We want our own standard-size brushless digital steering servo for people who race 1:10 model cars. They buy on steering speed and strength, and at the moment they buy elsewhere. It needs 1.86 N·m at stall and 0.09 s per 60° at 7.4 V, and has to live on a two-cell pack straight through the receiver, so 6.0 to 8.4 V. It should hold a steady 0.5 N·m through a race in warm weather. Give it at least 75° of travel each side of neutral, less than 1° of free play at the horn, and make sure it survives being driven against the ends of its travel at full power. Keep it under 85 g with horn and plugs. It's for dry tracks: dust yes, rain no.

It must drop into existing cars. The chassis opening is 42 x 22 mm, and the servo hangs by ears on the usual 48 x 10 mm pattern with 4.5 mm grommets. There is 32 mm free below the mounting face and 20 mm above it, horn included. The output axis sits on the long centreline, 9.75 mm from the middle of the hole pattern. Use the standard 23-tooth spline with an M3 screw. Links go into 1.5 mm holes, the farthest at least 16 mm out. The lead must be replaceable, end in the universal three-pin receiver plug (2.54 mm, supply in the middle), and leave low at the end below the output, where there is 10 mm free.

Plan on 10,000 a year. We make drive components, so gear cutting, turning, milling, moulding and an electronics line are in house, with our own toolroom. Outside we have the usual suppliers for castings, extrusions, sheet metal, powder metal, springs, rubber, heat treatment and plating, plus catalogue parts.

---

**A ratio with no room either way**

The output has to turn at 60° in 0.09 s, which is 667°/s or 111 rpm, and stall at 1.86 N·m. The opening is 22 mm wide, so I take a body of 40.5 x 21 mm. A 17 mm motor then leaves almost 2 mm of wall on each side. A brushless inner-rotor motor of 17 x 15 mm gives 9 mN·m at 4.4 A and 34,500 rpm at 7.4 V.

With 91 % per mesh, four meshes pass on 69 %. Torque then asks for a ratio of at least 1.86 / (0.009 x 0.69) = 299.5. Gear drag should leave about 33,400 rpm, so speed allows at most 33,400 / 111 = 301. I choose 51:9, 49:11, 35:10 and 34:10, which is 300:1. Both ratings are reached with nothing in hand.

A full pack of 8.4 V would push more current, so the board ends each pulse at 5 A. That allows 1.86 x 5 / 4.4 = 2.1 N·m. The forces below are for 1.86 N·m; on a fresh pack they can be 13 % higher.

**Four stages on two pins**

Three stages would save a gear. With the last one kept at 3.4:1, the other two need 9.4:1 each. A 9-tooth pinion at module 0.3 then wants an 85-tooth wheel, almost 26 mm across, and the opening is 22 mm. So there are four stages. Set out in a row, their axes would span 9 + 9 + 9 + 11 = 38 mm, and the output wheel adds 8.8 mm beyond that, too long for 42 mm. Instead the gears climb back and forth between two pins: one 9 mm from the motor axis, the other directly above the motor. Motor and output are then 20 mm apart.

The teeth grow with the load, from module 0.3 through 0.4 to 0.5. The first mesh carries 9 / 1.35 = 6.7 N, so its wheel can be aluminium 7075, which keeps the fastest wheel light. The last carries 1.86 / 0.0085 = 219 N. That would dent aluminium, so pinion and output wheel are both 420 stainless at 50 HRC. I estimate 380 MPa in the roots and 1,940 MPa on the flanks, still to be tested.

A hob cannot run out against a wheel on the same blank. Wheels and pinions are therefore hobbed apart and pressed together, with the pinion's shortened teeth serving as the spline.

The centre pin is 2 mm. Its upper bush takes 0.535 x 219 + 0.82 x 86 = about 190 N from the two meshes of the upper gear on it. Taken as point loads, the bending is 118 N x 6.85 mm / 0.785 mm³ = 1,030 MPa, which a pin of 60 HRC bears. Its brass bushes are 5 mm across, which keeps the cover's nylon at 190 / (5 x 2.15) = 18 MPa.

**Heat out, gears held still**

Holding 0.6 N·m takes 0.6 / (300 x 0.69) = 2.9 mN·m at the motor, or 1.4 A. In 1.6 ohm that makes 3.2 W. A plastic body would keep that heat in, so the middle case is 6063 aluminium with a close round seat over the motor's whole length. It is constant in section apart from milled seats and a notch, and at 10,000 a year it is worth its own extrusion die: saw, mill both ends, bore, anodise.

An extrusion has no floor to carry gears. A moulded deck closes it instead, and holds both pins' lower bushes, the motor, the lower bearing and the angle sensor. The deck is PBT-GF30, because nylon swells with moisture and would move the centre distances. Eight crush ribs wedge it into the case and eight more into the gear cover, each with up to 0.04 mm of squeeze. Four corner pads stand 0.04 mm proud, so the case screws clamp it. One pin stands over the motor pinion, on a tower with a window through which the first wheel reaches in. The second wheel is a hat that turns over this tower.

The gear cover carries the ears, upper bushes, upper bearings and stops. It is PA6-GF30, moulded, with ears 2.6 mm thick and a rib on each. The bottom cover is milled 6061. A silicone pad 2.5 mm thick, squeezed to 2.2 mm, carries the board's heat into it.

**The output shaft and its angle**

Shaft, wheel, spline and stop fin are one metal injection moulding. Turning it from bar would still leave the fin to mill. Teeth are hobbed and journals ground afterwards. The controller stops at 90° each way. At 95° the fin meets a buttress in the cover with about 300 N on 5.4 mm², or 56 MPa.

The shaft runs in a ball bearing of 5 x 11 x 4 mm below and a matched pair of 6 x 10 x 3 mm above. The link pulls above the pair, and that sets the sizes. At the 18.3 mm hole the link force is 102 N. Levered over the 16.5 mm between lower bearing and pair it becomes 163 N, and the gear mesh adds 113 N. That makes 276 N, too much for one bearing with a static rating of about 218 N. A single larger one would take the place where the fin meets its stops, so two small ones share the load.

The inner link hole is 15 mm out. There the pair takes 198 + 113 = 311 N, or 351 N on a fresh pack. Even if one of the two carries 60 % of that, it stays at 211 N. A hole at 7.5 mm would bring 576 N. With the 15 mm hole of the arm that points toward the motor, the lower bearing takes 74 + 120 = 194 N, or 219 N on a fresh pack, against a rating of about 280 N. One of 5 x 9 x 3 mm would bear only about 168 N. Other horns fit the same spline, so the leaflet in the box must say to keep the link at least 15 mm out.

For the angle, counting the motor's Hall steps would lose the position at every switch-off. A 220° potentiometer under the output knows it at once. A slit acetal coupling drives it without play. The track will wear in time.

The horn is moulded nylon round a splined aluminium hub, because nylon teeth alone would be small for this torque.

**Wires and assembly**

One board lies across the bottom, soldered straight to the motor's pins. The lead latches into a three-pin socket in the end wall. Three thin wires run from the potentiometer to a keyed plug on the board, with enough slack to mate it while the deck is held clear.

Board and motor go into the case from below, then the bottom cover. The sensor is plugged in from above, the deck pressed home and two motor screws driven. The first gear slides in under the tower, the pins follow, then the second gear, the output gear and the third gear. The deck's lip centres the gear cover before the pins reach their bushes. Four 30 mm screws from below hold the case together. With them out both covers come free, the upper one once the horn is off. They form their thread in nylon, which limits how often the servo can be opened.

**Against the brief**

- Stall torque: 1.86 N·m by calculation, which hangs on the assumed 91 % per mesh and must be measured. By calculation the lower output bearing stays within its static rating, with 219 of 280 N. For the upper pair that isn't shown: 211 of 218 N hang on the assumed 60 % share. Past 62 % one bearing of the pair is overloaded, so the split must be measured too, and if it is worse the 15 mm hole must go.
- Speed: 0.09 s per 60° by calculation, without reserve; to be tested. If speed or torque falls short, the motor must be stronger.
- 6.0 to 8.4 V: the 5 A limit covers the top end. At 6.0 V it stalls at 1.86 x 6.0 / 7.4 = 1.5 N·m, and the 5 V regulator's headroom is still to be worked out; to be tested.
- Steady 0.5 N·m: the drive is rated 0.6 N·m, with an estimated 40 K rise of the case; to be tested in warm air.
- Travel: met, 90° each way against 75°.
- Free play: about 0.5° estimated from teeth and pins, without the nylon cover's swelling. The horn spline's 0.04 mm of play adds almost 0.8° if the screw's clamp slips, which would break the 1° limit, so that fit must be tightened; to be tested.
- End stops at full power: 56 MPa, or 63 MPa on a fresh pack, from stall torque alone. The running rotor's blow must be worked out against the warm nylon's strength before release; repeated hits to be tested.
- Mass: adding up the pieces with horn and plugs gives about 78 g. That leaves 7 g for the wires, solder, grease and the small parts on the board, so the first build must be weighed.
- Opening: met, 40.7 x 21.2 mm over the seam rings. The coves at the roots of the ears reach 42 mm right under the ears, where the grommets' flanges keep the chassis clear.
- Height: met as measured from the underside of the ears, with 29.1 mm below and 19.3 mm above. The grommets' lower flanges lift the servo off the chassis, and with more than 0.7 mm of lift the horn would pass the 20 mm; to be checked in a car, on its grommets. If it does, the ears must move up, for which 2.9 mm is free below.
- Mounting pattern, grommets, axis position, spline and M3 screw: met as given.
- Link holes: met, 1.5 mm, at 15 and 18.3 mm.
- Lead: met. It unplugs, has the universal plug, and its wires turn within 8.6 mm of the end, where 10 mm is free.
- Dust: rubber rings close both seams, but the shaft leaves through an open gap of about 0.15 mm, with only the bearings' shields behind it, and the screw holes and lead socket have no seal; to be tested. If dust gets in, seals must be added at these places, which aren't in the model yet.
- 10,000 a year: the processes chosen suit it, but the machine hours for hobbing 80,000 toothed pieces must still be worked out.

design.py (build123d, millimetres) builds the pieces and their assembly, and ends with product, the parts list, where each made piece names the folder of its shop programs. Its other words: bodies: what moves as one, the first standing still; joins: how the copies of a body hold; joints: a tree, each at 0 in the pose drawn; stops: copies that meet at the end of a range; couples: gears, screws, belts and cables; cables: drawn only; order: each copy with the way it comes from, and how far; show: about six seconds of the product at work; stands: false if it is held, hung or bolted down; mounted: what a wall, door or bench holds; yearly: how many are made in a year; spec: the ratings, loads, sizes and flows of such a product; drives: what moves each axis; tools: tool points with their payload. Part 1 of 2:

FILE: design.py
"""Standard-size brushless digital servo for model cars: 1.86 N m and 0.09 s per 60 degrees at 7.4 V."""

import functools
import math
from typing import NamedTuple

from build123d import *


# ---------------------------------------------------------------- case
CASE_L, CASE_W, CASE_H, CASE_R = 40.5, 21.0, 38.0, 1.8
Z_LOWER_SEAM, Z_UPPER_SEAM, SEAM_CHAMFER = 3.0, 24.0, 0.1
SEAL_CORD, SEAL_REBATE = 0.6, 0.5  # a rubber ring lies in each seam, squeezed by a sixth
DRAFT, EDGE_R, LEAD_IN = 0.6, 0.25, 0.3
CASE_SCREW_GRID = (36.4, 16.9)
CASE_SCREW_D, CASE_SCREW_L, CASE_SCREW_HEAD = 2.0, 30.0, (3.5, 0.8)
CASE_SCREW_CLEAR, CASE_SCREW_PILOT = 2.3, 1.7

# The bay is the eight-sided seat that board and bottom cover share
BAY_L, BAY_W, BAY_CORNER, BAY_R = 38.5, 19.0, 5.0, 5.5
BAY_PLAY, BAY_LEDGE = 0.05, 0.7

# ---------------------------------------------------------------- gear train
PRESSURE_ANGLE = 20


class Gear(NamedTuple):
    module: float
    teeth: int
    shift: float
    width: float
    backlash: float = 0.02

    @property
    def pitch_d(self):
        return self.module * self.teeth

    @property
    def tip_d(self):
        return self.pitch_d + 2 * self.module * (1 + self.shift)

    @property
    def root_d(self):
        return self.tip_d - 4.5 * self.module


class Bush(NamedTuple):
    outer: float
    length: float


# 51/9 x 49/11 x 35/10 x 34/10 = 300 : 1. Each pinion is shifted out as far as its wheel is shifted in.
# Teeth and pins are greased. At stall the meshes carry 6, 26, 86 and 219 N. The last is steel of 50 HRC on both sides:
# 380 MPa in the roots' notches and 1940 MPa on the flanks, which begin to yield at 2400.
MOTOR_PINION, WHEEL_A = Gear(0.3, 9, 0.35, 2.0), Gear(0.3, 51, -0.35, 1.2)  # module 0.3 is the finest hob
PINION_A, WHEEL_B = Gear(0.3, 11, 0.4, 3.5), Gear(0.3, 49, -0.4, 1.5)
PINION_B, WHEEL_C = Gear(0.4, 10, 0.35, 4.4), Gear(0.4, 35, -0.35, 2.2)
PINION_C, OUTPUT_WHEEL = Gear(0.5, 10, 0.35, 6.7, 0.01), Gear(0.5, 34, -0.35, 4.0, 0.01)
# One end of each pinion has shortened teeth, which are pressed into its wheel as a spline
STUB_D = {PINION_A: 3.6, PINION_B: 4.4, PINION_C: 5.5}
STUB_PILOT = {PINION_A: 3.0, PINION_B: 3.4, PINION_C: 4.1}
STUB_GRIP, FLANK_GRIP = 0.03, 0.01  # across the tips, and across each tooth
STUB_CHAMFER, BORE_CHAMFER = 0.15, 0.2
HAT_D, HAT_ROOM_D, HAT_T = 9.8, 7.6, 1.8  # wheel B is a hat over the deck's tower

X_OUTPUT = CASE_L / 2 - 10.5
X_CENTRE = X_OUTPUT - (PINION_C.pitch_d + OUTPUT_WHEEL.pitch_d) / 2
X_MOTOR = X_CENTRE - (MOTOR_PINION.pitch_d + WHEEL_A.pitch_d) / 2

PIN_D, CENTRE_PIN_L, END_PIN_L = 2.0, 15.0, 8.0
GEAR_BORE = {PINION_A: 2.03, PINION_B: 2.03, PINION_C: 2.025}  # as reamed: the wheel that is pressed on closes the bore under it
END_PLAY, WHEEL_GAP = 0.1, 0.45  # at each face of a gear, and between wheels that overlap
END_BUSH, CENTRE_BUSH = Bush(3.6, 2.0), Bush(5.0, 2.3)  # the centre pin's 190 N at stall come to 18 MPa on the cover's nylon
BUSH_BORE, BUSH_PROUD = 2.01, 0.15

Z_DECK = Z_UPPER_SEAM
Z_CENTRE_BUSH = Z_DECK + 0.3
Z_GEAR_A = Z_CENTRE_BUSH + END_PLAY
Z_PINION_C = Z_GEAR_A + PINION_A.width + END_PLAY
Z_GEAR_TOP = Z_PINION_C + PINION_C.width
Z_WHEEL_C = Z_GEAR_TOP - WHEEL_C.width
Z_PINION_B = Z_GEAR_TOP - PINION_B.width
Z_WHEEL_B = Z_GEAR_A + WHEEL_A.width + WHEEL_GAP
Z_MOTOR_PINION = Z_GEAR_A + WHEEL_A.width + WHEEL_GAP / 2 - MOTOR_PINION.width
Z_END_BUSH, Z_UPPER_BUSH = Z_PINION_B - END_PLAY, Z_GEAR_TOP + END_PLAY
Z_TOWER = Z_END_BUSH - BUSH_PROUD
HAT_H = Z_PINION_B + HAT_T - Z_WHEEL_B


# ---------------------------------------------------------------- output shaft
class Bearing(NamedTuple):
    bore: float
    outer: float
    width: float
    shoulder: float


LOWER_BEARING, UPPER_BEARING = Bearing(5, 11, 4, 5.8), Bearing(6, 10, 3, 6.8)  # MR115ZZ, and a matched pair of MR106ZZ
JOURNAL_PLAY, SHAFT_END_PLAY, SEAT_GRIP = 0.01, 0.1, 0.05  # each bearing is also shut in between its seat's floor and the shaft's shoulder
Z_LOWER_BEARING, Z_UPPER_BEARING = Z_DECK - LOWER_BEARING.width, 35.5
Z_UPPER_BEARINGS = (Z_UPPER_BEARING, Z_UPPER_BEARING + UPPER_BEARING.width)  # two side by side share the link's pull
Z_SHAFT, Z_OUTPUT_WHEEL, Z_SPLINE, Z_SHAFT_TOP = 20.9, 28.0, 42.8, 46.0
Z_WHEEL_TOP, Z_SHOULDER = Z_OUTPUT_WHEEL + OUTPUT_WHEEL.width, Z_UPPER_BEARING - SHAFT_END_PLAY
LOWER_JOURNAL, UPPER_JOURNAL = LOWER_BEARING.bore - JOURNAL_PLAY, UPPER_BEARING.bore - JOURNAL_PLAY
# The standard 23-tooth horn spline: a V serration, whose flanks would meet on the two diameters of SPLINE_V
SPLINE_TEETH, SPLINE_D, SPLINE_ROOT_D, SPLINE_V, SPLINE_PLAY = 23, 5.9, 5.2, (5.15, 5.95), 0.04
SPLINE_NOSE_D, SHAFT_CHAMFER, WHEEL_WEB, WHEEL_ROOM_D, WEB_R = 5.1, 0.2, 1.8, 12.6, 0.5
HORN_THREAD, HORN_PITCH, HORN_THREAD_L, HORN_HOLE_L = 3.0, 0.5, 7.0, 9.0
DRIVE_SOCKET, DRIVE_BEVEL, DRIVE_R = (3.1, 2.6), 0.9, 0.3  # for the sensor coupling: oblong, with two corners bevelled
DRIVE_FLARE, DRIVE_MOUTH_L, DRIVE_L, SHAFT_CORE_D, SHAFT_CORE_L = 0.15, 2.3, 3.5, 2.4, 10.0
STOP_FIN_T, STOP_FIN_R, Z_STOP_FIN, STOP_RADIUS = 2.0, 7.5, 34.9, 6.3
TRAVEL, STOP_ANGLE = 90, 95  # the controller's limit and the stops; it brakes from full speed in 1.5 degrees

# ---------------------------------------------------------------- horn
HORN_L, HORN_W, HORN_T, Z_HORN, HORN_ANGLE, HORN_EDGE_R = 43.0, 10.8, 2.8, 45.6, -61, 0.3
LINK_HOLE_D, LINK_RADII = 1.5, (15.0, 18.3)  # farther in, the link would pull too hard on the bearings
HUB_D, HUB_NECK_D, HUB_SINK_D, HUB_BORE, Z_HUB, HUB_SUNK = 10.8, 7.2, 6.8, 3.2, 43.0, 0.15
HUB_WAIST_D, HUB_WAIST_L, HUB_KNURL_D, HUB_KNURL_L = 7.6, 0.8, 8.8, 1.3
HUB_MOUTH_D, HUB_PILOT_D, HUB_RELIEF_D, HUB_RELIEF_L = 6.3, 5.25, 6.1, 0.8
HUB_FLANGE_T, HUB_SOCKET_L, HUB_H = Z_HORN - Z_HUB, Z_SHAFT_TOP - Z_HUB, Z_HORN + HORN_T - HUB_SUNK - Z_HUB
HORN_SCREW_L, HORN_SCREW_HEAD_D, HORN_SCREW_LAND, HORN_SCREW_DOT = 8.0, 6.0, 0.15, (0.7, 2.0)  # dot: its diameter and radius

# ---------------------------------------------------------------- gear cover
EAR_L, EAR_R, Z_EAR, EAR_T, EAR_ROOT_R, EAR_EDGE_R = 54.0, 1.3, 31.7, 2.6, 0.8, 0.15
MOUNT_GRID, MOUNT_D, MOUNT_SLOT, MOUNT_MOUTH = (48.0, 10.0), 4.5, 0.7, 3.0  # standard servo mount, for rubber grommets
RIB_T, Z_RIB_TIP, Z_RIB_ROOT = 1.0, 32.6, 34.3
STEP_L, STEP_W, STEP_R, Z_STEP, STEP_ROOT_R = 40.3, 20.2, 0.5, 33.0, 0.4
HOOD_W, HOOD_DRAFT, HOOD_EDGE_R, HOOD_ROOT_R, DRUM_D, DRUM_BLEND_R = 18.6, 2.0, 0.35, 0.25, 20.6, 2.0
X_HOOD, Z_SHELF, X_SLOPE_FOOT, X_SLOPE_TOP = -19.6, 34.4, -15.3, -12.9
SHAFT_RINGS = ((13.5, 42.1, 0.45), (12.1, 42.5, 0.2))  # diameter, top and edge radius of the two steps round the shaft
ARC_RADII, ARC_W, ARC_H, ARC_EDGE_R, ARC_SPAN, SPINE_W, X_ARCS = (7.7, 10.1, 12.5), 1.2, 0.25, 0.12, 16.2, 4.0, -3.2
LABEL_SIZE, LABEL_T, LABEL_R, X_LABEL = (8.9, 17.0), 0.1, 0.5, -7.85
COVER_WALL, SKIRT_WALL, Z_CEILING, SHAFT_HOLE_D = 1.2, 1.3, 31.6, 6.3
CORNER_BOSS_D, SEAT_WALL = 4.6, 1.2
COVER_RIB_T, Z_COVER_RIB = 0.8, 35.3
STOP_L, Y_STOP, Z_STOP, STOP_WALL, STOP_CORE = 7.0, 4.8, 32.4, 2.4, (3.0, 1.1)

# ---------------------------------------------------------------- deck, motor and sensor
DECK_T, DECK_R, DECK_RIB_T, Z_DECK_SEAT = 1.4, 4.5, 1.0, 21.2
LIP_INSET, LIP_T, LIP_H = 0.4, 0.8, 2.8
CRUSH, CRUSH_RIB_D, CRUSH_DRAFT, CRUSH_GRID = 0.04, 0.8, 1.2, (22.0, 3.0)  # ribs and pads that are squeezed by CRUSH
TOWER_D, TOWER_CAP_T, X_TOWER_WINDOW = 7.0, 2.7, X_MOTOR + 0.8
MOTOR_D, MOTOR_L, MOTOR_SEAT_D, MOTOR_SEAT_WALL = 17.0, 15.0, 17.06, 1.4
MOTOR_PILOT, MOTOR_MAGNET = (5.0, 1.2), (7.0, 10.0)
MOTOR_SHAFT_D, MOTOR_SHAFT_FLAT, PINION_PLAY = 1.5, 1.35, 0.025
MOTOR_SCREW_D, MOTOR_SCREW_L, MOTOR_SCREW_PITCH, MOTOR_SCREW_SPAN, MOTOR_SCREW_CLEAR = 1.6, 5.0, 0.35, 12.0, 1.8
MOTOR_THREAD_L = 3.2
PHASE_PIN_D, PHASE_PINS = 0.8, [(5.5, y) for y in (-4.5, 0, 4.5)]
HALL_PIN_D, HALL_PINS = 0.45, [(-6.5, 1.27 * k) for k in range(-2, 3)]
POT_W, POT_H, POT_FLANGE, POT_PILOT, Z_POT = 10.0, 4.5, (17.0, 4.0, 1.0), (7.0, 0.8), 16.0
POT_SHAFT_D, POT_SHAFT_FLAT, POT_SHAFT_L, POT_LUG = 3.0, 2.2, 3.3, (0.75, 0.5, 0.3)
POT_SCREW_D, POT_SCREW_L, POT_SCREW_SPAN, POT_SCREW_PILOT, POT_POST_D = 1.7, 6.0, 13.6, 1.35, 3.4
COUPLING_D, COUPLING_H, COUPLING_GRIP, Z_COUPLING = 5.2, 2.9, 0.06, 17.0
PEG_L, PEG_SLIT, PEG_GRIP, PEG_PLAY = 4.3, 1.0, 0.08, 0.16  # tight across its flats, free along them
Z_MOTOR_REAR = Z_DECK_SEAT - MOTOR_L
PORT_SLOT_W = 1.8
UNIT_GAP = 0.02  # between the fixed and the turning part of a bought unit

# ---------------------------------------------------------------- bottom cover, board and lead
CORNER_RECESS, CORNER_RECESS_R = 4.1, 2.2
Z_FLOOR, SPIGOT_H, SPIGOT_T = 1.8, 0.5, 0.9
PAD_SIZE, PAD_T, PAD_R, X_PAD, Z_PAD, PAD_PLAY = (13.0, 14.0), 2.5, 4.5, 3.5, 1.5, 0.2
BOARD_T, BOARD_INSET, Z_BOARD, PIN_TAIL, HOLE_OVER = 1.0, 0.1, 3.7, 1.0, 0.2
Z_BOARD_TOP = Z_BOARD + BOARD_T
LEAD_PITCH, LEAD_PIN_D, X_LEAD_PINS, LEAD_WIRE_D = 2.54, 0.8, 12.2, 1.3  # three-pin servo connector, supply in the middle
CONTACT_W, CONTACT_GRIP = 0.64, 0.02  # its square posts, and the squeeze that holds a plug
SOCKET_SIZE, SOCKET_FLOOR, LEAD_PLUG_SIZE, PLUG_DEPTH, PLUG_PLAY = (7.2, 9.4, 5.7), 0.85, (10.0, 7.8, 2.6), 6.0, 0.1
SOCKET_PEG_D, SOCKET_PEGS = 1.2, [(17.2, y) for y in (-3.5, 3.5)]
LATCH_L, LATCH_W, LATCH_T, LATCH_GAP, LATCH_ROOT_L = 7.8, 3.0, 0.5, 0.8, 1.2
X_BARB, BARB_H, BARB_RAMP, THUMB_PAD, PULL_LIP = 4.8, 0.4, 0.9, (1.4, 0.4), (0.8, 0.5)
X_SOCKET_MOUTH, Z_LEAD = CASE_L / 2 - 0.05, Z_BOARD_TOP + SOCKET_FLOOR + (LEAD_PLUG_SIZE[2] + PLUG_PLAY) / 2
NOTCH_W, X_NOTCH, Z_NOTCH = SOCKET_SIZE[1] + PLUG_PLAY, 16.0, Z_BOARD_TOP + SOCKET_SIZE[2] + PLUG_PLAY
RECEIVER_PLUG_SIZE, RECEIVER_PLUG_BEVEL, RECEIVER_PLUG_AT = (14.0, 7.8, 2.6), 0.7, (20.0, 20.0)
SENSOR_PITCH, SENSOR_WIRE_D, SENSOR_AT = 1.0, 0.6, (5.5, -6.3)  # JST SH
SENSOR_SOCKET_SIZE, SENSOR_PLUG_SIZE, SENSOR_PLUG_DEPTH = (2.9, 5.0, 4.25), (2.0, 4.0, 5.0), 3.0

UP, DOWN = (Align.CENTER, Align.CENTER, Align.MIN), (Align.CENTER, Align.CENTER, Align.MAX)
RIGHT, LEFT = (Align.MIN, Align.CENTER), (Align.MAX, Align.CENTER)
CASE_SCREWS = [(sx * CASE_SCREW_GRID[0] / 2, sy * CASE_SCREW_GRID[1] / 2) for sx in (-1, 1) for sy in (-1, 1)]
MOTOR_SCREWS = [(X_MOTOR, side * MOTOR_SCREW_SPAN / 2) for side in (-1, 1)]
POT_SCREWS = [(X_OUTPUT, side * POT_SCREW_SPAN / 2) for side in (-1, 1)]
FLIP = (180, 0, 0)
DECK_BUSHES = {CENTRE_BUSH: Location((X_CENTRE, 0, Z_CENTRE_BUSH)), END_BUSH: Location((X_MOTOR, 0, Z_END_BUSH))}
COVER_BUSHES = {CENTRE_BUSH: Location((X_CENTRE, 0, Z_UPPER_BUSH), FLIP), END_BUSH: Location((X_MOTOR, 0, Z_UPPER_BUSH), FLIP)}
LEAD_PINS = [(X_LEAD_PINS, k * LEAD_PITCH) for k in (-1, 0, 1)]


# ================================================================ shared shapes
def level(z):
    return Plane.XY.offset(z)


def facing_down(z):
    return Plane((0, 0, z), x_dir=(1, 0, 0), z_dir=(0, 0, -1))


def edges_at(part, z):
    return part.edges().filter_by(lambda edge: all(abs((edge @ t).Z - z) < 1e-4 for t in (0, 0.5, 1)))


def polar(radius, angle):
    return radius * math.cos(angle), radius * math.sin(angle)


def turned(*outline):
    """A solid of revolution about z through (diameter, z) corners."""
    with BuildPart() as solid:
        with BuildSketch(Plane.XZ):
            Polygon(*[(d / 2, z) for d, z in outline], align=None)
        revolve(axis=Axis.Z)
    return solid.part


def drafted(d, z_root, z_tip, x=0.0, y=0.0, draft=DRAFT):
    """A round boss or core pin, d across at its root, that narrows toward its tip."""
    tip = d - 2 * abs(z_tip - z_root) * math.tan(math.radians(draft))
    return Pos(x, y) * turned((0, z_root), (d, z_root), (tip, z_tip), (0, z_tip))


def seat(d, z_mouth, z_floor, x):
    """The room for a bearing that is pressed in, with its lead-in."""
    lead = math.copysign(LEAD_IN, z_floor - z_mouth)
    return Pos(x, 0) * turned((0, z_mouth), (d + LEAD_IN, z_mouth), (d, z_mouth + lead), (d, z_floor), (0, z_floor))


def bush_room(bush):
    """What a bush that is moulded in takes up, below its face."""
    return turned((0, 0), (bush.outer, 0), (bush.outer, -bush.length), (0, -bush.length))


def countersink(d, z_mouth, way):
    """A 90 degree cone that is d across at z_mouth, and points up (1) or down (-1)."""
    return turned((0, z_mouth), (d, z_mouth), (0, z_mouth + way * d / 2))


def case_outline(out=0.0):
    """The case's outline, moved outward."""
    with BuildSketch() as outline:
        RectangleRounded(CASE_L + 2 * out, CASE_W + 2 * out, CASE_R + out)
    return outline.sketch


def seal_rebate(z):
    """The room of a seam's rubber ring, from z upward."""
    with BuildPart() as rebate:
        with BuildSketch(level(z)):
            add(case_outline(1))
            add(case_outline(-SEAL_REBATE), mode=Mode.SUBTRACT)
        extrude(amount=SEAL_REBATE)
    return rebate.part


def deck_seat(inset=0.0):
    with BuildSketch() as outline:
        RectangleRounded(BAY_L - 2 * inset, BAY_W - 2 * inset, DECK_R - inset)
    return outline.sketch


def bay_corners(inset):
    """The bay's eight corners, anticlockwise, and their radius."""
    x, y = BAY_L / 2 - inset, BAY_W / 2 - inset
    cut = BAY_CORNER - inset * (2 - math.sqrt(2))
    half = [(x, cut - y), (x, y - cut), (x - cut, y), (cut - x, y)]
    return half + [(-px, -py) for px, py in half], BAY_R - inset


def bay(inset=0.0):
    corners, radius = bay_corners(inset)
    with BuildSketch() as outline:
        Polygon(*corners, align=None)
        fillet(outline.vertices(), radius)
    return outline.sketch


def teeth(gear, tip_d=None, grip=0.0):
    """An involute outline with its first tooth on +x. tip_d shortens the teeth; grip thins them, for a hole that they are pressed into."""
    m, pressure, pitch = gear.module, math.radians(PRESSURE_ANGLE), 2 * math.pi / gear.teeth
    base, root, tip = gear.pitch_d / 2 * math.cos(pressure), gear.root_d / 2, (tip_d or gear.tip_d) / 2
    thickness = m * (math.pi / 2 + 2 * gear.shift * math.tan(pressure)) - gear.backlash - grip

    def half_angle(radius):
        roll = math.acos(base / radius)
        return thickness / gear.pitch_d + math.tan(pressure) - pressure - math.tan(roll) + roll

    foot = max(base, root + 0.4 * m)
    flank = [(r, half_angle(r)) for r in (foot, 0.55 * foot + 0.45 * tip, tip)]
    root_fillet = [flank[0], (root + 0.12 * m, half_angle(foot) + 0.1 * m / root), (root, half_angle(foot) + 0.35 * m / root)]
    arcs = [[(r, side * a) for r, a in arc] for arc in (flank, root_fillet) for side in (-1, 1)]
    arcs += [[(tip, side * half_angle(tip)) for side in (-1, 0, 1)], [root_fillet[-1], (root, pitch / 2), (root, pitch - root_fillet[-1][1])]]
    face = Face(Wire([Edge.make_three_point_arc(*[polar(r, k * pitch + a) for r, a in arc]) for k in range(gear.teeth) for arc in arcs]))
    return face if face.normal_at().Z > 0 else -face


def d_section(d, over_flat):
    """A round with one flat, toward +x."""
    with BuildSketch() as section:
        Circle(d / 2)
        with Locations((over_flat - d / 2, 0)):
            Rectangle(d, d, align=RIGHT, mode=Mode.SUBTRACT)
    return section.face()


def spline(play=0.0):
    """The horn spline, or with play the hole that takes it."""
    with BuildSketch() as section:
        Polygon(*[polar((SPLINE_V[k % 2] + play) / 2, k * math.pi / SPLINE_TEETH) for k in range(2 * SPLINE_TEETH)], align=None)
        Circle((SPLINE_D + play) / 2, mode=Mode.INTERSECT)
        Circle((HUB_PILOT_D if play else SPLINE_ROOT_D) / 2)
    return section.face()


def drive_section(along=0.0, across=0.0):
    """The sensor coupling's socket, made longer and wider; its bevelled end lets the peg in one way only."""
    with BuildSketch() as section:
        Rectangle(DRIVE_SOCKET[0] + along, DRIVE_SOCKET[1] + across)
        chamfer(section.vertices().group_by(Axis.X)[0], DRIVE_BEVEL + across / 2)
        fillet(section.vertices().group_by(Axis.X)[-1], DRIVE_R)
    return section.face()


# ================================================================ gear cover
def hood():
    """The raised housing over the gears: a shelf and a slope above the motor, a drum round the output."""
    with BuildPart() as part:
        with BuildSketch(level(Z_EAR)):
            with Locations((X_HOOD, 0)):
                RectangleRounded(X_OUTPUT - X_HOOD, HOOD_W, STEP_R + 0.2, align=RIGHT)
        extrude(amount=CASE_H - Z_EAR, taper=HOOD_DRAFT)
        add(drafted(DRUM_D, Z_EAR, CASE_H, X_OUTPUT, draft=HOOD_DRAFT))
        fillet(part.edges().filter_by(lambda e: X_CENTRE < e.center().X < X_OUTPUT and Z_EAR + 1 < e.center().Z < CASE_H - 1), DRUM_BLEND_R)
        with BuildSketch(Plane.XZ):
            Polygon((-EAR_L, Z_SHELF), (X_SLOPE_FOOT, Z_SHELF), (X_SLOPE_TOP, CASE_H), (-EAR_L, CASE_H), align=None)
        extrude(amount=CASE_W, both=True, mode=Mode.SUBTRACT)
        crown = part.edges().filter_by(lambda e: min(v.Z for v in e.vertices()) > Z_SHELF - 0.01)
        fillet(crown.filter_by(lambda e: abs(e.center().X - X_SLOPE_FOOT) > 0.01), HOOD_EDGE_R)
    return part.part


def hood_cove(ledge):
    """The blend at the hood's foot, as far as the step's flat top reaches."""
    with BuildPart() as cove:
        add(hood())
        with Locations((0, 0, Z_STEP)):
            Box(EAR_L, EAR_L, Z_STEP - Z_EAR, align=DOWN)
        fillet(cove.faces().filter_by(Plane.XY).sort_by(SortBy.AREA)[-2].inner_wires()[0].edges(), HOOD_ROOT_R)
        extrude(ledge, amount=2 * HOOD_ROOT_R, both=True, mode=Mode.INTERSECT)
    return cove.part


def cover_skirt(length, width, radius):
    """A drafted block from the top of the ears down to the seam."""
    with BuildPart() as skirt:
        with BuildSketch(facing_down(Z_EAR)):
            RectangleRounded(length, width, radius)
        extrude(amount=Z_EAR - Z_UPPER_SEAM + 1, taper=DRAFT)
        split(bisect_by=level(Z_UPPER_SEAM))
    return skirt.part


@functools.cache
def cover_outside():
    with BuildPart() as cover:
        add(cover_skirt(EAR_L, CASE_W, EAR_R))
        with BuildPart(mode=Mode.SUBTRACT) as under_ears:
            with Locations((0, 0, Z_UPPER_SEAM)):
                Box(2 * EAR_L, 2 * CASE_W, Z_EAR - EAR_T - Z_UPPER_SEAM, align=UP)
            add(cover_skirt(CASE_L, CASE_W + 0.2, CASE_R), mode=Mode.SUBTRACT)
            fillet(under_ears.faces().sort_by(Axis.Z)[-1].inner_wires()[0].edges(), EAR_ROOT_R)
        add(seal_rebate(Z_UPPER_SEAM), mode=Mode.SUBTRACT)

        # Four mounting holes, open to the ends
        with BuildSketch(level(Z_EAR)):
            with GridLocations(MOUNT_GRID[0] + MOUNT_SLOT, MOUNT_GRID[1], 2, 2):
                SlotOverall(MOUNT_D + MOUNT_SLOT, MOUNT_D)
            with GridLocations(EAR_L, MOUNT_GRID[1], 2, 2):
                Rectangle(EAR_L - MOUNT_GRID[0], MOUNT_MOUTH)
        extrude(amount=-EAR_T - EAR_ROOT_R, mode=Mode.SUBTRACT)
        mouths = cover.edges().filter_by(lambda e: abs(abs(abs(e.center().Y) - MOUNT_GRID[1] / 2) - MOUNT_MOUTH / 2) < 0.01 and e.length > EAR_T - 0.1)
        fillet(mouths.filter_by(lambda e: abs(e.center().X) > EAR_L / 2 - 0.1), EDGE_R)
        fillet(edges_at(cover, Z_EAR), EAR_EDGE_R)

        # The step above the ears, with a cove at each end
        with BuildPart() as step:
            with BuildSketch(level(Z_EAR)):
                RectangleRounded(STEP_L, STEP_W, STEP_R)
            extrude(amount=Z_STEP - Z_EAR, taper=HOOD_DRAFT)
            fillet(edges_at(step, Z_STEP), EDGE_R)
        with BuildSketch(Plane.XZ):
            with Locations((0, Z_EAR)):
                Rectangle(STEP_L + STEP_ROOT_R * 1.5, STEP_ROOT_R, align=(Align.CENTER, Align.MIN))
            with Locations((0, Z_EAR + STEP_ROOT_R + 0.02)):
                with GridLocations(STEP_L + 2 * STEP_ROOT_R - 0.06, 0, 2, 1):
                    Circle(STEP_ROOT_R, mode=Mode.SUBTRACT)
        extrude(amount=STEP_W / 2 - STEP_R / 2, both=True)
        add([hood(), hood_cove(step.faces().sort_by(Axis.Z)[-1])])

        # A rib on each ear
        for side in (-1, 1):
            with BuildPart() as rib:
                with BuildSketch(Plane.XZ):
                    tip, root = EAR_L / 2 - EDGE_R, -X_HOOD - EDGE_R
                    Polygon(*[(side * x, z) for x, z in ((tip, Z_EAR), (tip - 0.1, Z_RIB_TIP), (root, Z_RIB_ROOT), (root, Z_EAR))][::side], align=None)
                extrude(amount=RIB_T / 2, both=True)
                fillet(rib.faces().sort_by(Axis.Z)[-1].edges().sort_by(SortBy.LENGTH)[-2:], EDGE_R)

        # Two steps round the shaft, and a raised ring and two arcs joined by a spine
        for d, z, edge_r in SHAFT_RINGS:
            with BuildPart() as ring:
                add(drafted(d, CASE_H, z, X_OUTPUT, draft=HOOD_DRAFT))
                fillet(edges_at(ring, z), edge_r)
        with BuildPart() as arcs:
            with BuildSketch(level(CASE_H)):
                with Locations((X_OUTPUT, 0)):
                    for radius in ARC_RADII[:0:-1]:
                        Circle(radius + ARC_W)
                        Circle(radius, mode=Mode.SUBTRACT)
                with Locations((X_ARCS, 0)):
                    Rectangle(X_OUTPUT - X_ARCS, ARC_SPAN, align=RIGHT, mode=Mode.INTERSECT)
                with Locations((X_OUTPUT, 0)):
                    Circle(ARC_RADII[0] + ARC_W)
                    Circle(ARC_RADII[0], mode=Mode.SUBTRACT)
                with Locations((X_ARCS, 0)):
                    Rectangle(X_OUTPUT - X_ARCS, SPINE_W, align=RIGHT)
            extrude(amount=ARC_H)
            fillet(edges_at(arcs, CASE_H + ARC_H), ARC_EDGE_R)
    return cover.part


def stop_buttress(z_roof):
    """Meets the flat of the output gear's fin on 5.4 mm2, and leads its 300 N at stall into roof and side wall."""
    with BuildPart() as buttress:
        with BuildSketch(level(Z_STOP)):
            with Locations(Location((X_OUTPUT, 0), STOP_ANGLE - 90)):
                with Locations((-STOP_FIN_T / 2, Y_STOP)):
                    Rectangle(STOP_L, CASE_W / 2, align=(Align.MAX, Align.MIN))
        extrude(amount=z_roof - Z_STOP, taper=-DRAFT)
        add(drafted(WHEEL_C.tip_d + 2 * WHEEL_GAP, Z_STOP, z_roof, X_CENTRE), mode=Mode.SUBTRACT)
        add(drafted(UPPER_BEARING.outer + LEAD_IN + END_PLAY, Z_STOP, z_roof, X_OUTPUT), mode=Mode.SUBTRACT)  # the bearing's way in
        with BuildSketch(level(Z_STOP)):
            with Locations((X_OUTPUT - STOP_FIN_T / 2 - STOP_WALL, HOOD_W / 2 - COVER_WALL - END_PLAY)):
                RectangleRounded(*STOP_CORE, STEP_R, align=(Align.MAX, Align.MAX))
        extrude(amount=z_roof - Z_STOP, taper=DRAFT, mode=Mode.SUBTRACT)
    return buttress.part


@functools.cache
def cover_room():
    """The hollow of the gear cover."""
    z_roof = CASE_H - COVER_WALL
    with BuildPart() as room:
        with BuildSketch(level(Z_UPPER_SEAM)):
            RectangleRounded(CASE_L - 2 * SKIRT_WALL, CASE_W - 2 * SKIRT_WALL, STEP_R)
        extrude(amount=Z_CEILING - Z_UPPER_SEAM, taper=DRAFT)

        # Under the hood
        with BuildPart():
            with BuildSketch(level(Z_CEILING)):
                with Locations((X_HOOD + COVER_WALL, 0)):
                    RectangleRounded(X_OUTPUT - X_HOOD - COVER_WALL, HOOD_W - 2 * COVER_WALL, STEP_R, align=RIGHT)
            extrude(amount=z_roof - Z_CEILING, taper=DRAFT)
            add(drafted(CASE_W - 2 * SKIRT_WALL - 0.2, Z_CEILING, z_roof, X_OUTPUT))
            with BuildSketch(Plane.XZ):
                slant = COVER_WALL * math.tan(math.atan2(CASE_H - Z_SHELF, X_SLOPE_TOP - X_SLOPE_FOOT) / 2)
                Polygon((-EAR_L, Z_SHELF - COVER_WALL), (X_SLOPE_FOOT + slant, Z_SHELF - COVER_WALL), (X_SLOPE_TOP + slant, z_roof), (-EAR_L, z_roof), align=None)
            extrude(amount=CASE_W, both=True, mode=Mode.SUBTRACT)

        # Bosses for the case screws
        with BuildSketch(facing_down(Z_SHELF)):
            with GridLocations(CASE_L, CASE_W, 2, 2):
                RectangleRounded(CASE_L - CASE_SCREW_GRID[0] + CORNER_BOSS_D, CASE_W - CASE_SCREW_GRID[1] + CORNER_BOSS_D, CORNER_BOSS_D / 2)
        extrude(amount=Z_SHELF - Z_UPPER_SEAM + 1, taper=DRAFT, mode=Mode.SUBTRACT)

        # Bosses for the pin bushes and the bearing, tied by a rib; a cross rib takes the centre pin's 190 N to the walls
        for bush, place in COVER_BUSHES.items():
            add(drafted(bush.outer + 2 * SEAT_WALL, z_roof, Z_UPPER_BUSH + BUSH_PROUD, place.position.X), mode=Mode.SUBTRACT)
        add(drafted(UPPER_BEARING.outer + 2 * SEAT_WALL, z_roof, Z_UPPER_BEARING - LEAD_IN, X_OUTPUT), mode=Mode.SUBTRACT)
        with BuildSketch(level(z_roof)):
            with Locations((X_MOTOR, 0)):
                Rectangle(X_OUTPUT - X_MOTOR, COVER_RIB_T, align=RIGHT)
            with Locations((X_CENTRE, 0)):
                Rectangle(COVER_RIB_T, CASE_W)
        extrude(amount=Z_COVER_RIB - z_roof, mode=Mode.SUBTRACT)

        stop = stop_buttress(z_roof)
        add([stop, stop.mirror(Plane.XZ)], mode=Mode.SUBTRACT)

        # Seats, the shaft's hole and the pilots of the case screws
        z_seat = Z_UPPER_BEARINGS[-1] + UPPER_BEARING.width
        for bush, place in COVER_BUSHES.items():
            add(place * bush_room(bush))
        add(seat(UPPER_BEARING.outer - SEAT_GRIP, Z_UPPER_BEARING - LEAD_IN, z_seat, X_OUTPUT))
        add(drafted(UPPER_BEARING.outer - 1.4, z_seat, z_seat + 0.15, X_OUTPUT))
        add(drafted(SHAFT_HOLE_D, z_seat, SHAFT_RINGS[-1][1], X_OUTPUT))
        z_pilot = CASE_SCREW_HEAD[1] + CASE_SCREW_L + 0.8
        for x, y in CASE_SCREWS:
            add(drafted(CASE_SCREW_PILOT, Z_UPPER_SEAM, z_pilot, x, y))
            add(drafted(CASE_SCREW_D + 0.1, Z_UPPER_SEAM, Z_UPPER_SEAM + 1, x, y))
    return room.part


def make_gear_cover():
    with BuildPart() as cover:
        add(cover_outside())
        add(cover_room(), mode=Mode.SUBTRACT)
    return cover.part


def make_seam_ring():
    """Drawn with its free cord, as it lies stretched round a cover."""
    with BuildPart() as ring:
        line = case_outline(SEAL_CORD / 2 - SEAL_REBATE).wire()
        with BuildSketch(Plane(line @ 0, z_dir=line % 0)):
            Circle(SEAL_CORD / 2)
        sweep(path=line)
    return ring.part


def make_label():
    with BuildPart() as label:
        with BuildSketch():
            RectangleRounded(*LABEL_SIZE, LABEL_R)
        extrude(amount=LABEL_T)
    return label.part


# ================================================================ middle case and bottom cover
def case_profile(motor_seat_d):
    """The extruded section: a ring round the motor, a room for the electronics and four open screw ports."""
    with BuildSketch() as profile:
        RectangleRounded(CASE_L, CASE_W, CASE_R)
        with BuildSketch(mode=Mode.SUBTRACT) as room:
            add(bay(BAY_LEDGE))
            with Locations((X_MOTOR, 0)):
                Circle(MOTOR_D / 2 + MOTOR_SEAT_WALL, mode=Mode.SUBTRACT)
                Rectangle(CASE_L, CASE_W, align=LEFT, mode=Mode.SUBTRACT)
            fillet(room.vertices().sort_by(Axis.X)[:2], 1.0)
        with Locations((X_MOTOR, 0)):
            Circle(motor_seat_d / 2, mode=Mode.SUBTRACT)
        for x, y in CASE_SCREWS:
            with Locations(Location((x, y), math.degrees(math.atan2(-y, -math.copysign(y, x))))):
                Circle(CASE_SCREW_CLEAR / 2, mode=Mode.SUBTRACT)
                Rectangle(CORNER_RECESS, PORT_SLOT_W, align=RIGHT, mode=Mode.SUBTRACT)
    return profile.sketch


def make_middle_case():
    with BuildPart() as case:
        with BuildSketch(level(Z_LOWER_SEAM)):
            add(case_profile(MOTOR_SEAT_D))
        extrude(amount=Z_UPPER_SEAM - Z_LOWER_SEAM)
        for face in case.faces().filter_by(Plane.XY):
            chamfer(edges_at(case, face.center().Z).filter_by(lambda e: face.outer_wire().distance_to(e @ 0.5) < 1e-4), SEAM_CHAMFER)

        # Seats for deck and board, headroom over the board and the notch for the socket
        for outline, z_from, z_to in ((deck_seat(), Z_DECK_SEAT, Z_UPPER_SEAM), (bay(), Z_LOWER_SEAM, Z_BOARD_TOP), (bay(BAY_LEDGE), Z_BOARD_TOP, Z_MOTOR_REAR)):
            with BuildSketch(level(z_from)):
                add(outline)
            extrude(amount=z_to - z_from, mode=Mode.SUBTRACT)
        with BuildSketch(level(Z_LOWER_SEAM)):
            with Locations((X_NOTCH, 0)):
                Rectangle(CASE_L / 2, NOTCH_W, align=RIGHT)
        extrude(amount=Z_NOTCH - Z_LOWER_SEAM, mode=Mode.SUBTRACT)
    return case.part


def make_bottom_cover():
    with BuildPart() as cover:
        with BuildSketch():
            RectangleRounded(CASE_L, CASE_W, CASE_R)
        extrude(amount=Z_LOWER_SEAM)
        add(seal_rebate(Z_LOWER_SEAM - SEAL_REBATE), mode=Mode.SUBTRACT)
        with BuildSketch():
            with GridLocations(CASE_L, CASE_W, 2, 2):
                RectangleRounded(2 * CORNER_RECESS, 2 * CORNER_RECESS, CORNER_RECESS_R)
        extrude(amount=CASE_SCREW_HEAD[1], mode=Mode.SUBTRACT)
        with Locations(*CASE_SCREWS):
            Hole(CASE_SCREW_CLEAR / 2)

        # Spigot, room for the pins' tails and a seat for the thermal pad
        with BuildSketch(level(Z_LOWER_SEAM)):
            add(bay(BAY_PLAY))
        extrude(amount=SPIGOT_H)
        chamfer(edges_at(cover, Z_LOWER_SEAM + SPIGOT_H), SHAFT_CHAMFER)
        with BuildSketch(level(Z_FLOOR)):
            add(bay(SPIGOT_T))
        extrude(amount=Z_LOWER_SEAM, mode=Mode.SUBTRACT)
        with BuildSketch(level(Z_PAD)):
            with Locations((X_PAD, 0)):
                RectangleRounded(PAD_SIZE[0] + PAD_PLAY, PAD_SIZE[1] + PAD_PLAY, PAD_R + PAD_PLAY / 2)
        extrude(amount=Z_FLOOR, mode=Mode.SUBTRACT)
    return cover.part


def make_thermal_pad():
    """Squeezed by an eighth between board and bottom cover."""
    with BuildPart() as pad:
        with BuildSketch():
            RectangleRounded(*PAD_SIZE, PAD_R)
        extrude(amount=PAD_T)
    return pad.part


# ================================================================ gear deck
def tower_room():
    """The hollow under the tower and its window toward wheel A, both formed from below."""
    z_cap = Z_TOWER - TOWER_CAP_T
    with BuildPart() as room:
        with Locations((X_MOTOR, 0, Z_DECK_SEAT)):
            Cylinder(MOTOR_PILOT[0] / 2 + BAY_PLAY / 2, MOTOR_PILOT[1], align=UP)
        add(drafted(MOTOR_PILOT[0], Z_DECK_SEAT, z_cap, X_MOTOR))
        with BuildSketch(level(Z_DECK_SEAT)):
            with Locations((X_TOWER_WINDOW, 0)):
                RectangleRounded(TOWER_D / 2, TOWER_D + 0.8, STEP_R / 2, align=RIGHT)
        extrude(amount=z_cap - Z_DECK_SEAT, taper=DRAFT)
    return room.part


def crush_ribs(length, width, z_tip):
    """Eight tapered ribs that wedge the deck into a room of that length and width, so that it has no play there."""
    x, y = ((size - CRUSH_RIB_D) / 2 + CRUSH for size in (length, width))
    places = [(sx * px, sy * py) for px, py in ((CRUSH_GRID[0] / 2, y), (x, CRUSH_GRID[1] / 2)) for sx in (-1, 1) for sy in (-1, 1)]
    return [drafted(CRUSH_RIB_D, Z_DECK, z_tip, *place, draft=CRUSH_DRAFT) for place in places]


def make_deck():
    z_plate = Z_DECK - DECK_T
    with BuildPart() as deck:
        with BuildSketch(level(Z_DECK_SEAT)):
            add(deck_seat(BAY_PLAY))
        extrude(amount=Z_DECK - Z_DECK_SEAT)
        chamfer(edges_at(deck, Z_DECK_SEAT), LEAD_IN)
        add(crush_ribs(BAY_L, BAY_W, Z_DECK_SEAT + LEAD_IN + END_PLAY))

        # Four corner pads stand proud of the case, so that the case screws clamp the deck under the cover's bosses
        with BuildSketch(level(Z_DECK)):
            with Locations(*CASE_SCREWS):
                Circle(CORNER_BOSS_D / 2 - EDGE_R)
            add(deck_seat(BAY_PLAY), mode=Mode.INTERSECT)
        extrude(amount=CRUSH)
        with Locations(*[(x, y, Z_DECK + CRUSH) for x, y in CASE_SCREWS]):
            Hole(CASE_SCREW_CLEAR / 2)

        # Cored from below, leaving a rim, ribs and the pads that the motor bears on
        with BuildSketch(level(Z_DECK_SEAT)):
            add(bay(BAY_PLAY + DECK_RIB_T))
            Rectangle(CASE_L, DECK_RIB_T, mode=Mode.SUBTRACT)
            with Locations((X_MOTOR, 0), (X_CENTRE, 0), (X_OUTPUT, 0)):
                Rectangle(DECK_RIB_T, CASE_W, mode=Mode.SUBTRACT)
            with Locations((X_MOTOR, 0)):
                Circle(TOWER_D / 2, mode=Mode.SUBTRACT)
                with GridLocations(0, MOTOR_SCREW_SPAN + 2 * POT_POST_D, 1, 2):
                    Rectangle(POT_POST_D + 0.4, 4 * POT_POST_D, mode=Mode.SUBTRACT)
            with Locations((X_CENTRE, 0)):
                Circle(CENTRE_BUSH.outer / 2 + SEAT_WALL, mode=Mode.SUBTRACT)
        extrude(amount=z_plate - Z_DECK_SEAT, mode=Mode.SUBTRACT)

        # The lip that centres the gear cover before the pins reach their bushes
        with BuildPart() as lip:
            with BuildSketch(level(Z_DECK)):
                add(bay(LIP_INSET))
            extrude(amount=LIP_H)
            chamfer(edges_at(lip, Z_DECK + LIP_H), LEAD_IN)
            with BuildSketch(level(Z_DECK)):
                add(bay(LIP_INSET + LIP_T))
            extrude(amount=LIP_H, mode=Mode.SUBTRACT)
        add(crush_ribs(CASE_L - 2 * SKIRT_WALL, CASE_W - 2 * SKIRT_WALL, Z_DECK + LIP_H - 2 * LEAD_IN))

        # The centre pin's boss, and the tower that carries the end pin above the motor pinion
        add(drafted(CENTRE_BUSH.outer + 2 * SEAT_WALL, Z_DECK, Z_CENTRE_BUSH - BUSH_PROUD, X_CENTRE))
        add(drafted(TOWER_D, Z_DECK, Z_TOWER, X_MOTOR))
        add(tower_room(), mode=Mode.SUBTRACT)
        for bush, place in DECK_BUSHES.items():
            add(place * bush_room(bush), mode=Mode.SUBTRACT)
        with Locations(*[(x, y, Z_DECK) for x, y in MOTOR_SCREWS]):
            Hole(MOTOR_SCREW_CLEAR / 2, Z_DECK - Z_DECK_SEAT)

        # The sleeve that holds the lower bearing and centres the potentiometer, and its two posts
        add(drafted(LOWER_BEARING.outer + 2 * SEAT_WALL, z_plate, Z_POT, X_OUTPUT))
        with BuildSketch(facing_down(z_plate)):
            with Locations((X_OUTPUT, 0)):
                SlotCenterToCenter(POT_SCREW_SPAN, POT_POST_D, rotation=90)
        extrude(amount=z_plate - Z_POT, taper=DRAFT)
        add(seat(LOWER_BEARING.outer - SEAT_GRIP, Z_DECK, Z_LOWER_BEARING, X_OUTPUT), mode=Mode.SUBTRACT)
        add(drafted(POT_PILOT[0] + 2 * BAY_PLAY, Z_POT, Z_LOWER_BEARING, X_OUTPUT), mode=Mode.SUBTRACT)
        for x, y in POT_SCREWS:
            add(drafted(POT_SCREW_PILOT, Z_POT, z_plate, x, y), mode=Mode.SUBTRACT)
    return deck.part


def pin_bush(bush):
    """Knurled outside, and moulded into deck and cover on pins of the mould, which set the centre distances. z = 0 is its face."""
    with BuildPart() as part:
        add(bush_room(bush))
        Hole(BUSH_BORE / 2)
        add(countersink(BUSH_BORE + 2 * BORE_CHAMFER, 0, -1), mode=Mode.SUBTRACT)
    return part.part


def make_pin_bush():
    return pin_bush(END_BUSH)


def make_centre_bush():
    return pin_bush(CENTRE_BUSH)


# ================================================================ gears
def pinion(gear, stub_l):
    """Its teeth are turned down over stub_l, where they serve as a spline in the wheel.

    The bore is too small to grind: it is reamed before hardening, which moves it by 0.002, instead of lapped after it
    """
    with BuildPart() as part:
        extrude(teeth(gear, STUB_D[gear]), amount=stub_l)
        nose = STUB_D[gear] - 2 * STUB_CHAMFER
        add(turned((0, 0), (nose, 0), (nose + 2 * stub_l, stub_l), (0, stub_l)), mode=Mode.INTERSECT)
        extrude(level(stub_l) * teeth(gear), amount=gear.width - stub_l)
        Hole(GEAR_BORE[gear] / 2)
        add([countersink(GEAR_BORE[gear] + 2 * BORE_CHAMFER, z, way) for z, way in ((0, 1), (gear.width, -1))], mode=Mode.SUBTRACT)
    return part.part


def stub_hole(gear):
    with BuildSketch() as hole:
        add(teeth(gear, STUB_D[gear] - STUB_GRIP, FLANK_GRIP))
        Circle(STUB_PILOT[gear] / 2)
    return hole.face()


def flat_wheel(gear, on):
    with BuildPart() as wheel:
        extrude(teeth(gear), amount=gear.width)
        extrude(stub_hole(on), amount=gear.width, mode=Mode.SUBTRACT)
        add(countersink(STUB_PILOT[on] + 2 * LEAD_IN, 0, 1), mode=Mode.SUBTRACT)
    return wheel.part


def pinion_hole():
    return d_section(MOTOR_SHAFT_D + PINION_PLAY, MOTOR_SHAFT_FLAT + PINION_PLAY)


def make_motor_pinion():
    """Its hub is too thin to be pressed on: the shaft's flat drives it, and retaining compound keeps it there."""
    with BuildPart() as part:
        extrude(teeth(MOTOR_PINION), amount=MOTOR_PINION.width)
        extrude(pinion_hole(), amount=MOTOR_PINION.width, mode=Mode.SUBTRACT)
    return part.part


def make_pinion_a():
    return pinion(PINION_A, WHEEL_A.width)


def make_pinion_b():
    return pinion(PINION_B, HAT_T)


def make_pinion_c():
    return pinion(PINION_C, WHEEL_C.width)


def make_wheel_a():
    return flat_wheel(WHEEL_A, PINION_A)


def make_wheel_b():
    with BuildPart() as wheel:
        extrude(teeth(WHEEL_B), amount=WHEEL_B.width)
        Cylinder(HAT_D / 2, HAT_H, align=UP)
        chamfer(edges_at(wheel, HAT_H), LEAD_IN)
        Cylinder(HAT_ROOM_D / 2, HAT_H - HAT_T, align=UP, mode=Mode.SUBTRACT)
        extrude(stub_hole(PINION_B), amount=HAT_H, mode=Mode.SUBTRACT)
        add(countersink(STUB_PILOT[PINION_B] + 2 * LEAD_IN, HAT_H, -1), mode=Mode.SUBTRACT)
    return wheel.part


def make_wheel_c():
    return flat_wheel(WHEEL_C, PINION_C)


@functools.cache
def shaft_room():
    """The coupling's socket behind its flared mouth, and the core above it."""
    with BuildPart() as room:
        loft([level(Z_SHAFT) * drive_section(2 * DRIVE_FLARE, 2 * DRIVE_FLARE), level(Z_SHAFT + DRIVE_MOUTH_L) * drive_section()], ruled=True)
        extrude(level(Z_SHAFT + DRIVE_MOUTH_L) * drive_section(), amount=DRIVE_L - DRIVE_MOUTH_L)
        add(drafted(SHAFT_CORE_D, Z_SHAFT + DRIVE_L, Z_SHAFT + SHAFT_CORE_L))
    return room.part


def wheel_room():
    """The hollow under the output wheel's web."""
    z_web = Z_WHEEL_TOP - WHEEL_WEB
    with BuildPart() as room:
        add(drafted(WHEEL_ROOM_D, Z_OUTPUT_WHEEL, z_web))
        add(drafted(UPPER_BEARING.shoulder, z_web, Z_OUTPUT_WHEEL), mode=Mode.SUBTRACT)
        fillet(edges_at(room, z_web), WEB_R)
    return room.part


def drill_point(d):
    return d / 2 / math.tan(math.radians(70))


def make_output_gear():
    """Shaft, wheel, spline and stop fin are one steel moulding; its teeth are hobbed and its journals ground."""
    c, lean, core = SHAFT_CHAMFER, 2 * math.tan(math.radians(DRAFT)), HORN_THREAD - HORN_PITCH
    lower, upper = LOWER_BEARING.shoulder, UPPER_BEARING.shoulder
    with BuildPart() as shaft:
        extrude(level(Z_OUTPUT_WHEEL) * teeth(OUTPUT_WHEEL), amount=OUTPUT_WHEEL.width)
        add(wheel_room(), mode=Mode.SUBTRACT)
        add(turned(
            (0, Z_SHAFT), (LOWER_JOURNAL - 2 * c, Z_SHAFT), (LOWER_JOURNAL, Z_SHAFT + c), (LOWER_JOURNAL, Z_DECK), (lower, Z_DECK),
            (lower + lean * (Z_OUTPUT_WHEEL - Z_DECK), Z_OUTPUT_WHEEL), (0, Z_OUTPUT_WHEEL)))
        add(turned(
            (0, Z_WHEEL_TOP), (upper + lean * (Z_SHOULDER - Z_WHEEL_TOP), Z_WHEEL_TOP), (upper, Z_SHOULDER),
            (UPPER_JOURNAL, Z_SHOULDER), (UPPER_JOURNAL, Z_SPLINE), (0, Z_SPLINE)))
        with BuildPart():
            extrude(level(Z_SPLINE) * spline(), amount=Z_SHAFT_TOP - Z_SPLINE)
            add(turned((0, Z_SPLINE), (SPLINE_NOSE_D + 2 * (Z_SHAFT_TOP - Z_SPLINE), Z_SPLINE), (SPLINE_NOSE_D, Z_SHAFT_TOP), (0, Z_SHAFT_TOP)), mode=Mode.INTERSECT)
        with BuildSketch(level(Z_WHEEL_TOP)):
            RectangleRounded(STOP_FIN_R, STOP_FIN_T, EDGE_R, align=RIGHT)
        extrude(amount=Z_STOP_FIN - Z_WHEEL_TOP, taper=DRAFT)

        # M3 for the horn screw, and the coupling's socket
        z_thread, z_hole = Z_SHAFT_TOP - HORN_THREAD_L, Z_SHAFT_TOP - HORN_HOLE_L
        add(turned((0, Z_SHAFT_TOP), (HORN_THREAD, Z_SHAFT_TOP), (HORN_THREAD, z_thread), (core, z_thread), (core, z_hole), (0, z_hole - drill_point(core))), mode=Mode.SUBTRACT)
        add(shaft_room(), mode=Mode.SUBTRACT)
    return shaft.part

def make_sensor_coupling():
    """Pressed on the potentiometer's D shaft, and keyed into the output gear, whose socket's floor keeps it down.

    The two prongs of its slit peg spring against the socket's flats with 1.6 N: they leave no play to hunt in,
    slide with the shaft's end play, and give to an offset of the two axes.
    """
    with BuildPart() as coupling:
        add(drafted(COUPLING_D, COUPLING_H, 0))
        extrude(level(COUPLING_H) * drive_section(-PEG_PLAY, PEG_GRIP), amount=PEG_L)
        chamfer(edges_at(coupling, COUPLING_H + PEG_L), SHAFT_CHAMFER)
        with Locations((0, 0, COUPLING_H)):
            Box(COUPLING_D, PEG_SLIT, PEG_L, align=UP, mode=Mode.SUBTRACT)
        extrude(d_section(POT_SHAFT_D - COUPLING_GRIP, POT_SHAFT_FLAT - COUPLING_GRIP), amount=Z_POT + POT_SHAFT_L - Z_COUPLING, mode=Mode.SUBTRACT)
    return coupling.part


# ================================================================ horn
def link_holes():
    with BuildPart() as holes:
        with Locations(*[(side * radius, 0) for side in (-1, 1) for radius in LINK_RADII]):
            Cylinder(LINK_HOLE_D / 2, HORN_T, align=UP)
    return holes.part


def hub_outline():
    """The hub above its flange, where z = 0: a waist that the nylon fills, a knurled collar, and the neck that shows."""
    z_neck = HUB_WAIST_L + HUB_KNURL_L
    return [(HUB_WAIST_D, 0), (HUB_WAIST_D, HUB_WAIST_L), (HUB_KNURL_D, HUB_WAIST_L), (HUB_KNURL_D, z_neck), (HUB_NECK_D, z_neck)]


def make_horn():
    with BuildPart() as horn:
        with BuildSketch():
            SlotOverall(HORN_L, HORN_W)
        extrude(amount=HORN_T, taper=DRAFT)
        fillet(edges_at(horn, HORN_T), HORN_EDGE_R)
        add(link_holes(), mode=Mode.SUBTRACT)
        add(turned((0, 0), *hub_outline(), (HUB_NECK_D, HORN_T), (0, HORN_T)), mode=Mode.SUBTRACT)
    return horn.part


def hub_relief():
    """The groove behind the hub's spline, in which the broach's chips break off."""
    return turned((0, HUB_SOCKET_L), (HUB_RELIEF_D, HUB_SOCKET_L), (HUB_RELIEF_D, HUB_SOCKET_L - HUB_RELIEF_L), (0, HUB_SOCKET_L - HUB_RELIEF_L))


def make_horn_hub():
    """The splined aluminium hub. The horn is moulded round its collar: the knurl drives it, with 12 MPa of shear at stall, and the waist keeps it down."""
    z_sink = HUB_H - (HUB_SINK_D - HUB_BORE) / 2
    with BuildPart() as hub:
        add(turned(
            (HUB_BORE, 0), (HUB_D - 2 * SHAFT_CHAMFER, 0), (HUB_D, SHAFT_CHAMFER), (HUB_D, HUB_FLANGE_T), *[(d, HUB_FLANGE_T + z) for d, z in hub_outline()],
            (HUB_NECK_D, HUB_H), (HUB_SINK_D, HUB_H), (HUB_BORE, z_sink)))

        # The spline and its lead-in
        extrude(spline(SPLINE_PLAY), amount=HUB_SOCKET_L, mode=Mode.SUBTRACT)
        add([countersink(HUB_MOUTH_D, 0, 1), hub_relief()], mode=Mode.SUBTRACT)
    return hub.part


# ================================================================ board
PHASE_HOLES = [((X_MOTOR + x, y), PHASE_PIN_D + HOLE_OVER) for x, y in PHASE_PINS]
HALL_HOLES = [((X_MOTOR + x, y), HALL_PIN_D + HOLE_OVER) for x, y in HALL_PINS]
LEAD_HOLES = [(place, LEAD_PIN_D + HOLE_OVER) for place in LEAD_PINS]
PEG_HOLES = [(place, SOCKET_PEG_D + BAY_PLAY) for place in SOCKET_PEGS]


def make_control_board():
    with BuildPart() as board:
        with BuildSketch():
            add(bay(BOARD_INSET))
            for place, d in PHASE_HOLES + HALL_HOLES + LEAD_HOLES + PEG_HOLES:
                with Locations(place):
                    Circle(d / 2, mode=Mode.SUBTRACT)
        extrude(amount=BOARD_T)
    return board.part


# ================================================================ bought parts
def make_motor_stator():
    """The can with its winding and Hall board."""
    pilot_d, pilot_h = MOTOR_PILOT
    magnet_d, magnet_l = MOTOR_MAGNET
    with BuildPart() as motor:
        Cylinder(MOTOR_D / 2, MOTOR_L, align=DOWN)
        chamfer(motor.edges().filter_by(GeomType.CIRCLE), LEAD_IN)
        Cylinder(pilot_d / 2, pilot_h, align=UP)
        chamfer(edges_at(motor, pilot_h), SHAFT_CHAMFER)
        with Locations((0, 0, pilot_h)):
            Hole(MOTOR_SHAFT_D / 2 + UNIT_GAP)
        with Locations((0, 0, -MOTOR_L / 2)):
            Cylinder(magnet_d / 2 + 0.2, magnet_l + 0.2, mode=Mode.SUBTRACT)
        with GridLocations(0, MOTOR_SCREW_SPAN, 1, 2):
            Hole(MOTOR_SCREW_D / 2, MOTOR_THREAD_L)
        with BuildSketch(level(-MOTOR_L)):
            for places, d in ((PHASE_PINS, PHASE_PIN_D), (HALL_PINS, HALL_PIN_D)):
                with Locations(*places):
                    Circle(d / 2)
        extrude(amount=Z_BOARD - PIN_TAIL - Z_MOTOR_REAR)
        chamfer(edges_at(motor, Z_BOARD - PIN_TAIL - Z_DECK_SEAT), HALL_PIN_D / 3)
    return motor.part


def make_motor_rotor():
    d, z_tip = MOTOR_SHAFT_D, Z_MOTOR_PINION + MOTOR_PINION.width - Z_DECK_SEAT
    with BuildPart() as rotor:
        with Locations((0, 0, z_tip)):
            Cylinder(d / 2, z_tip + MOTOR_L - SHAFT_CHAMFER, align=DOWN)
        chamfer(edges_at(rotor, z_tip), SHAFT_CHAMFER)
        with Locations((MOTOR_SHAFT_FLAT - d / 2, 0, z_tip)):
            Box(d, d, MOTOR_PINION.width, align=(Align.MIN, Align.CENTER, Align.MAX), mode=Mode.SUBTRACT)
        with Locations((0, 0, -MOTOR_L / 2)):
            Cylinder(MOTOR_MAGNET[0] / 2, MOTOR_MAGNET[1])
    return rotor.part


def make_potentiometer_body():
    """z = 0 is the face that bears on the deck.."""
    flange_l, flange_w, flange_t = POT_FLANGE
    with BuildPart() as body:
        with BuildSketch():
            RectangleRounded(POT_W, POT_W, 1.0)
        extrude(amount=-POT_H)
        with BuildSketch():
            SlotOverall(flange_l, flange_w, rotation=90)
        extrude(amount=-flange_t)
        Cylinder(POT_PILOT[0] / 2, POT_PILOT[1], align=UP)
        chamfer(edges_at(body, POT_PILOT[1]), SHAFT_CHAMFER)
        with Locations((0, 0, POT_PILOT[1])):
            Hole(POT_SHAFT_D / 2 + UNIT_GAP)
        with GridLocations(0, POT_SCREW_SPAN, 1, 2):
            Hole(POT_SCREW_D / 2 + 0.1)
        with Locations((-POT_W / 2, 0, 1 - POT_H)):
            with GridLocations(0, SENSOR_PITCH, 1, 3):
                Box(*POT_LUG, align=(Align.MAX, Align.CENTER, Align.CENTER))
    return body.part


def make_potentiometer_shaft():
    """Its rear end lies open, for an anvil while the coupling is pressed on.."""
    with BuildPart() as shaft:
        with Locations((0, 0, POT_SHAFT_L)):
            Cylinder(POT_SHAFT_D / 2, POT_SHAFT_L + POT_H, align=DOWN)
        chamfer(edges_at(shaft, POT_SHAFT_L), SHAFT_CHAMFER)
        with Locations((POT_SHAFT_FLAT - POT_SHAFT_D / 2, 0, POT_PILOT[1])):
            Box(POT_SHAFT_D, POT_SHAFT_D, POT_SHAFT_L, align=(Align.MIN, Align.CENTER, Align.MIN), mode=Mode.SUBTRACT)
    return shaft.part


def inner_ring(bearing):
    bore, d, w = bearing.bore, bearing.shoulder + 0.1, bearing.width
    return turned((bore + 0.2, 0), (d, 0), (d, w), (bore + 0.2, w), (bore, w - 0.1), (bore, 0.1))


def outer_ring(bearing):
    """With its two shields, which close over the balls."""
    d, lip, shield, w = bearing.outer, bearing.outer - 0.9, bearing.shoulder + 0.16, bearing.width
    return turned((lip, 0), (d - 0.2, 0), (d, 0.1), (d, w - 0.1), (d - 0.2, w), (lip, w), (lip, w - 0.15), (shield, w - 0.15), (shield, 0.15), (lip, 0.15))


def make_lower_inner_ring():
    return inner_ring(LOWER_BEARING)


def make_lower_outer_ring():
    return outer_ring(LOWER_BEARING)


def make_upper_inner_ring():
    return inner_ring(UPPER_BEARING)


def make_upper_outer_ring():
    return outer_ring(UPPER_BEARING)
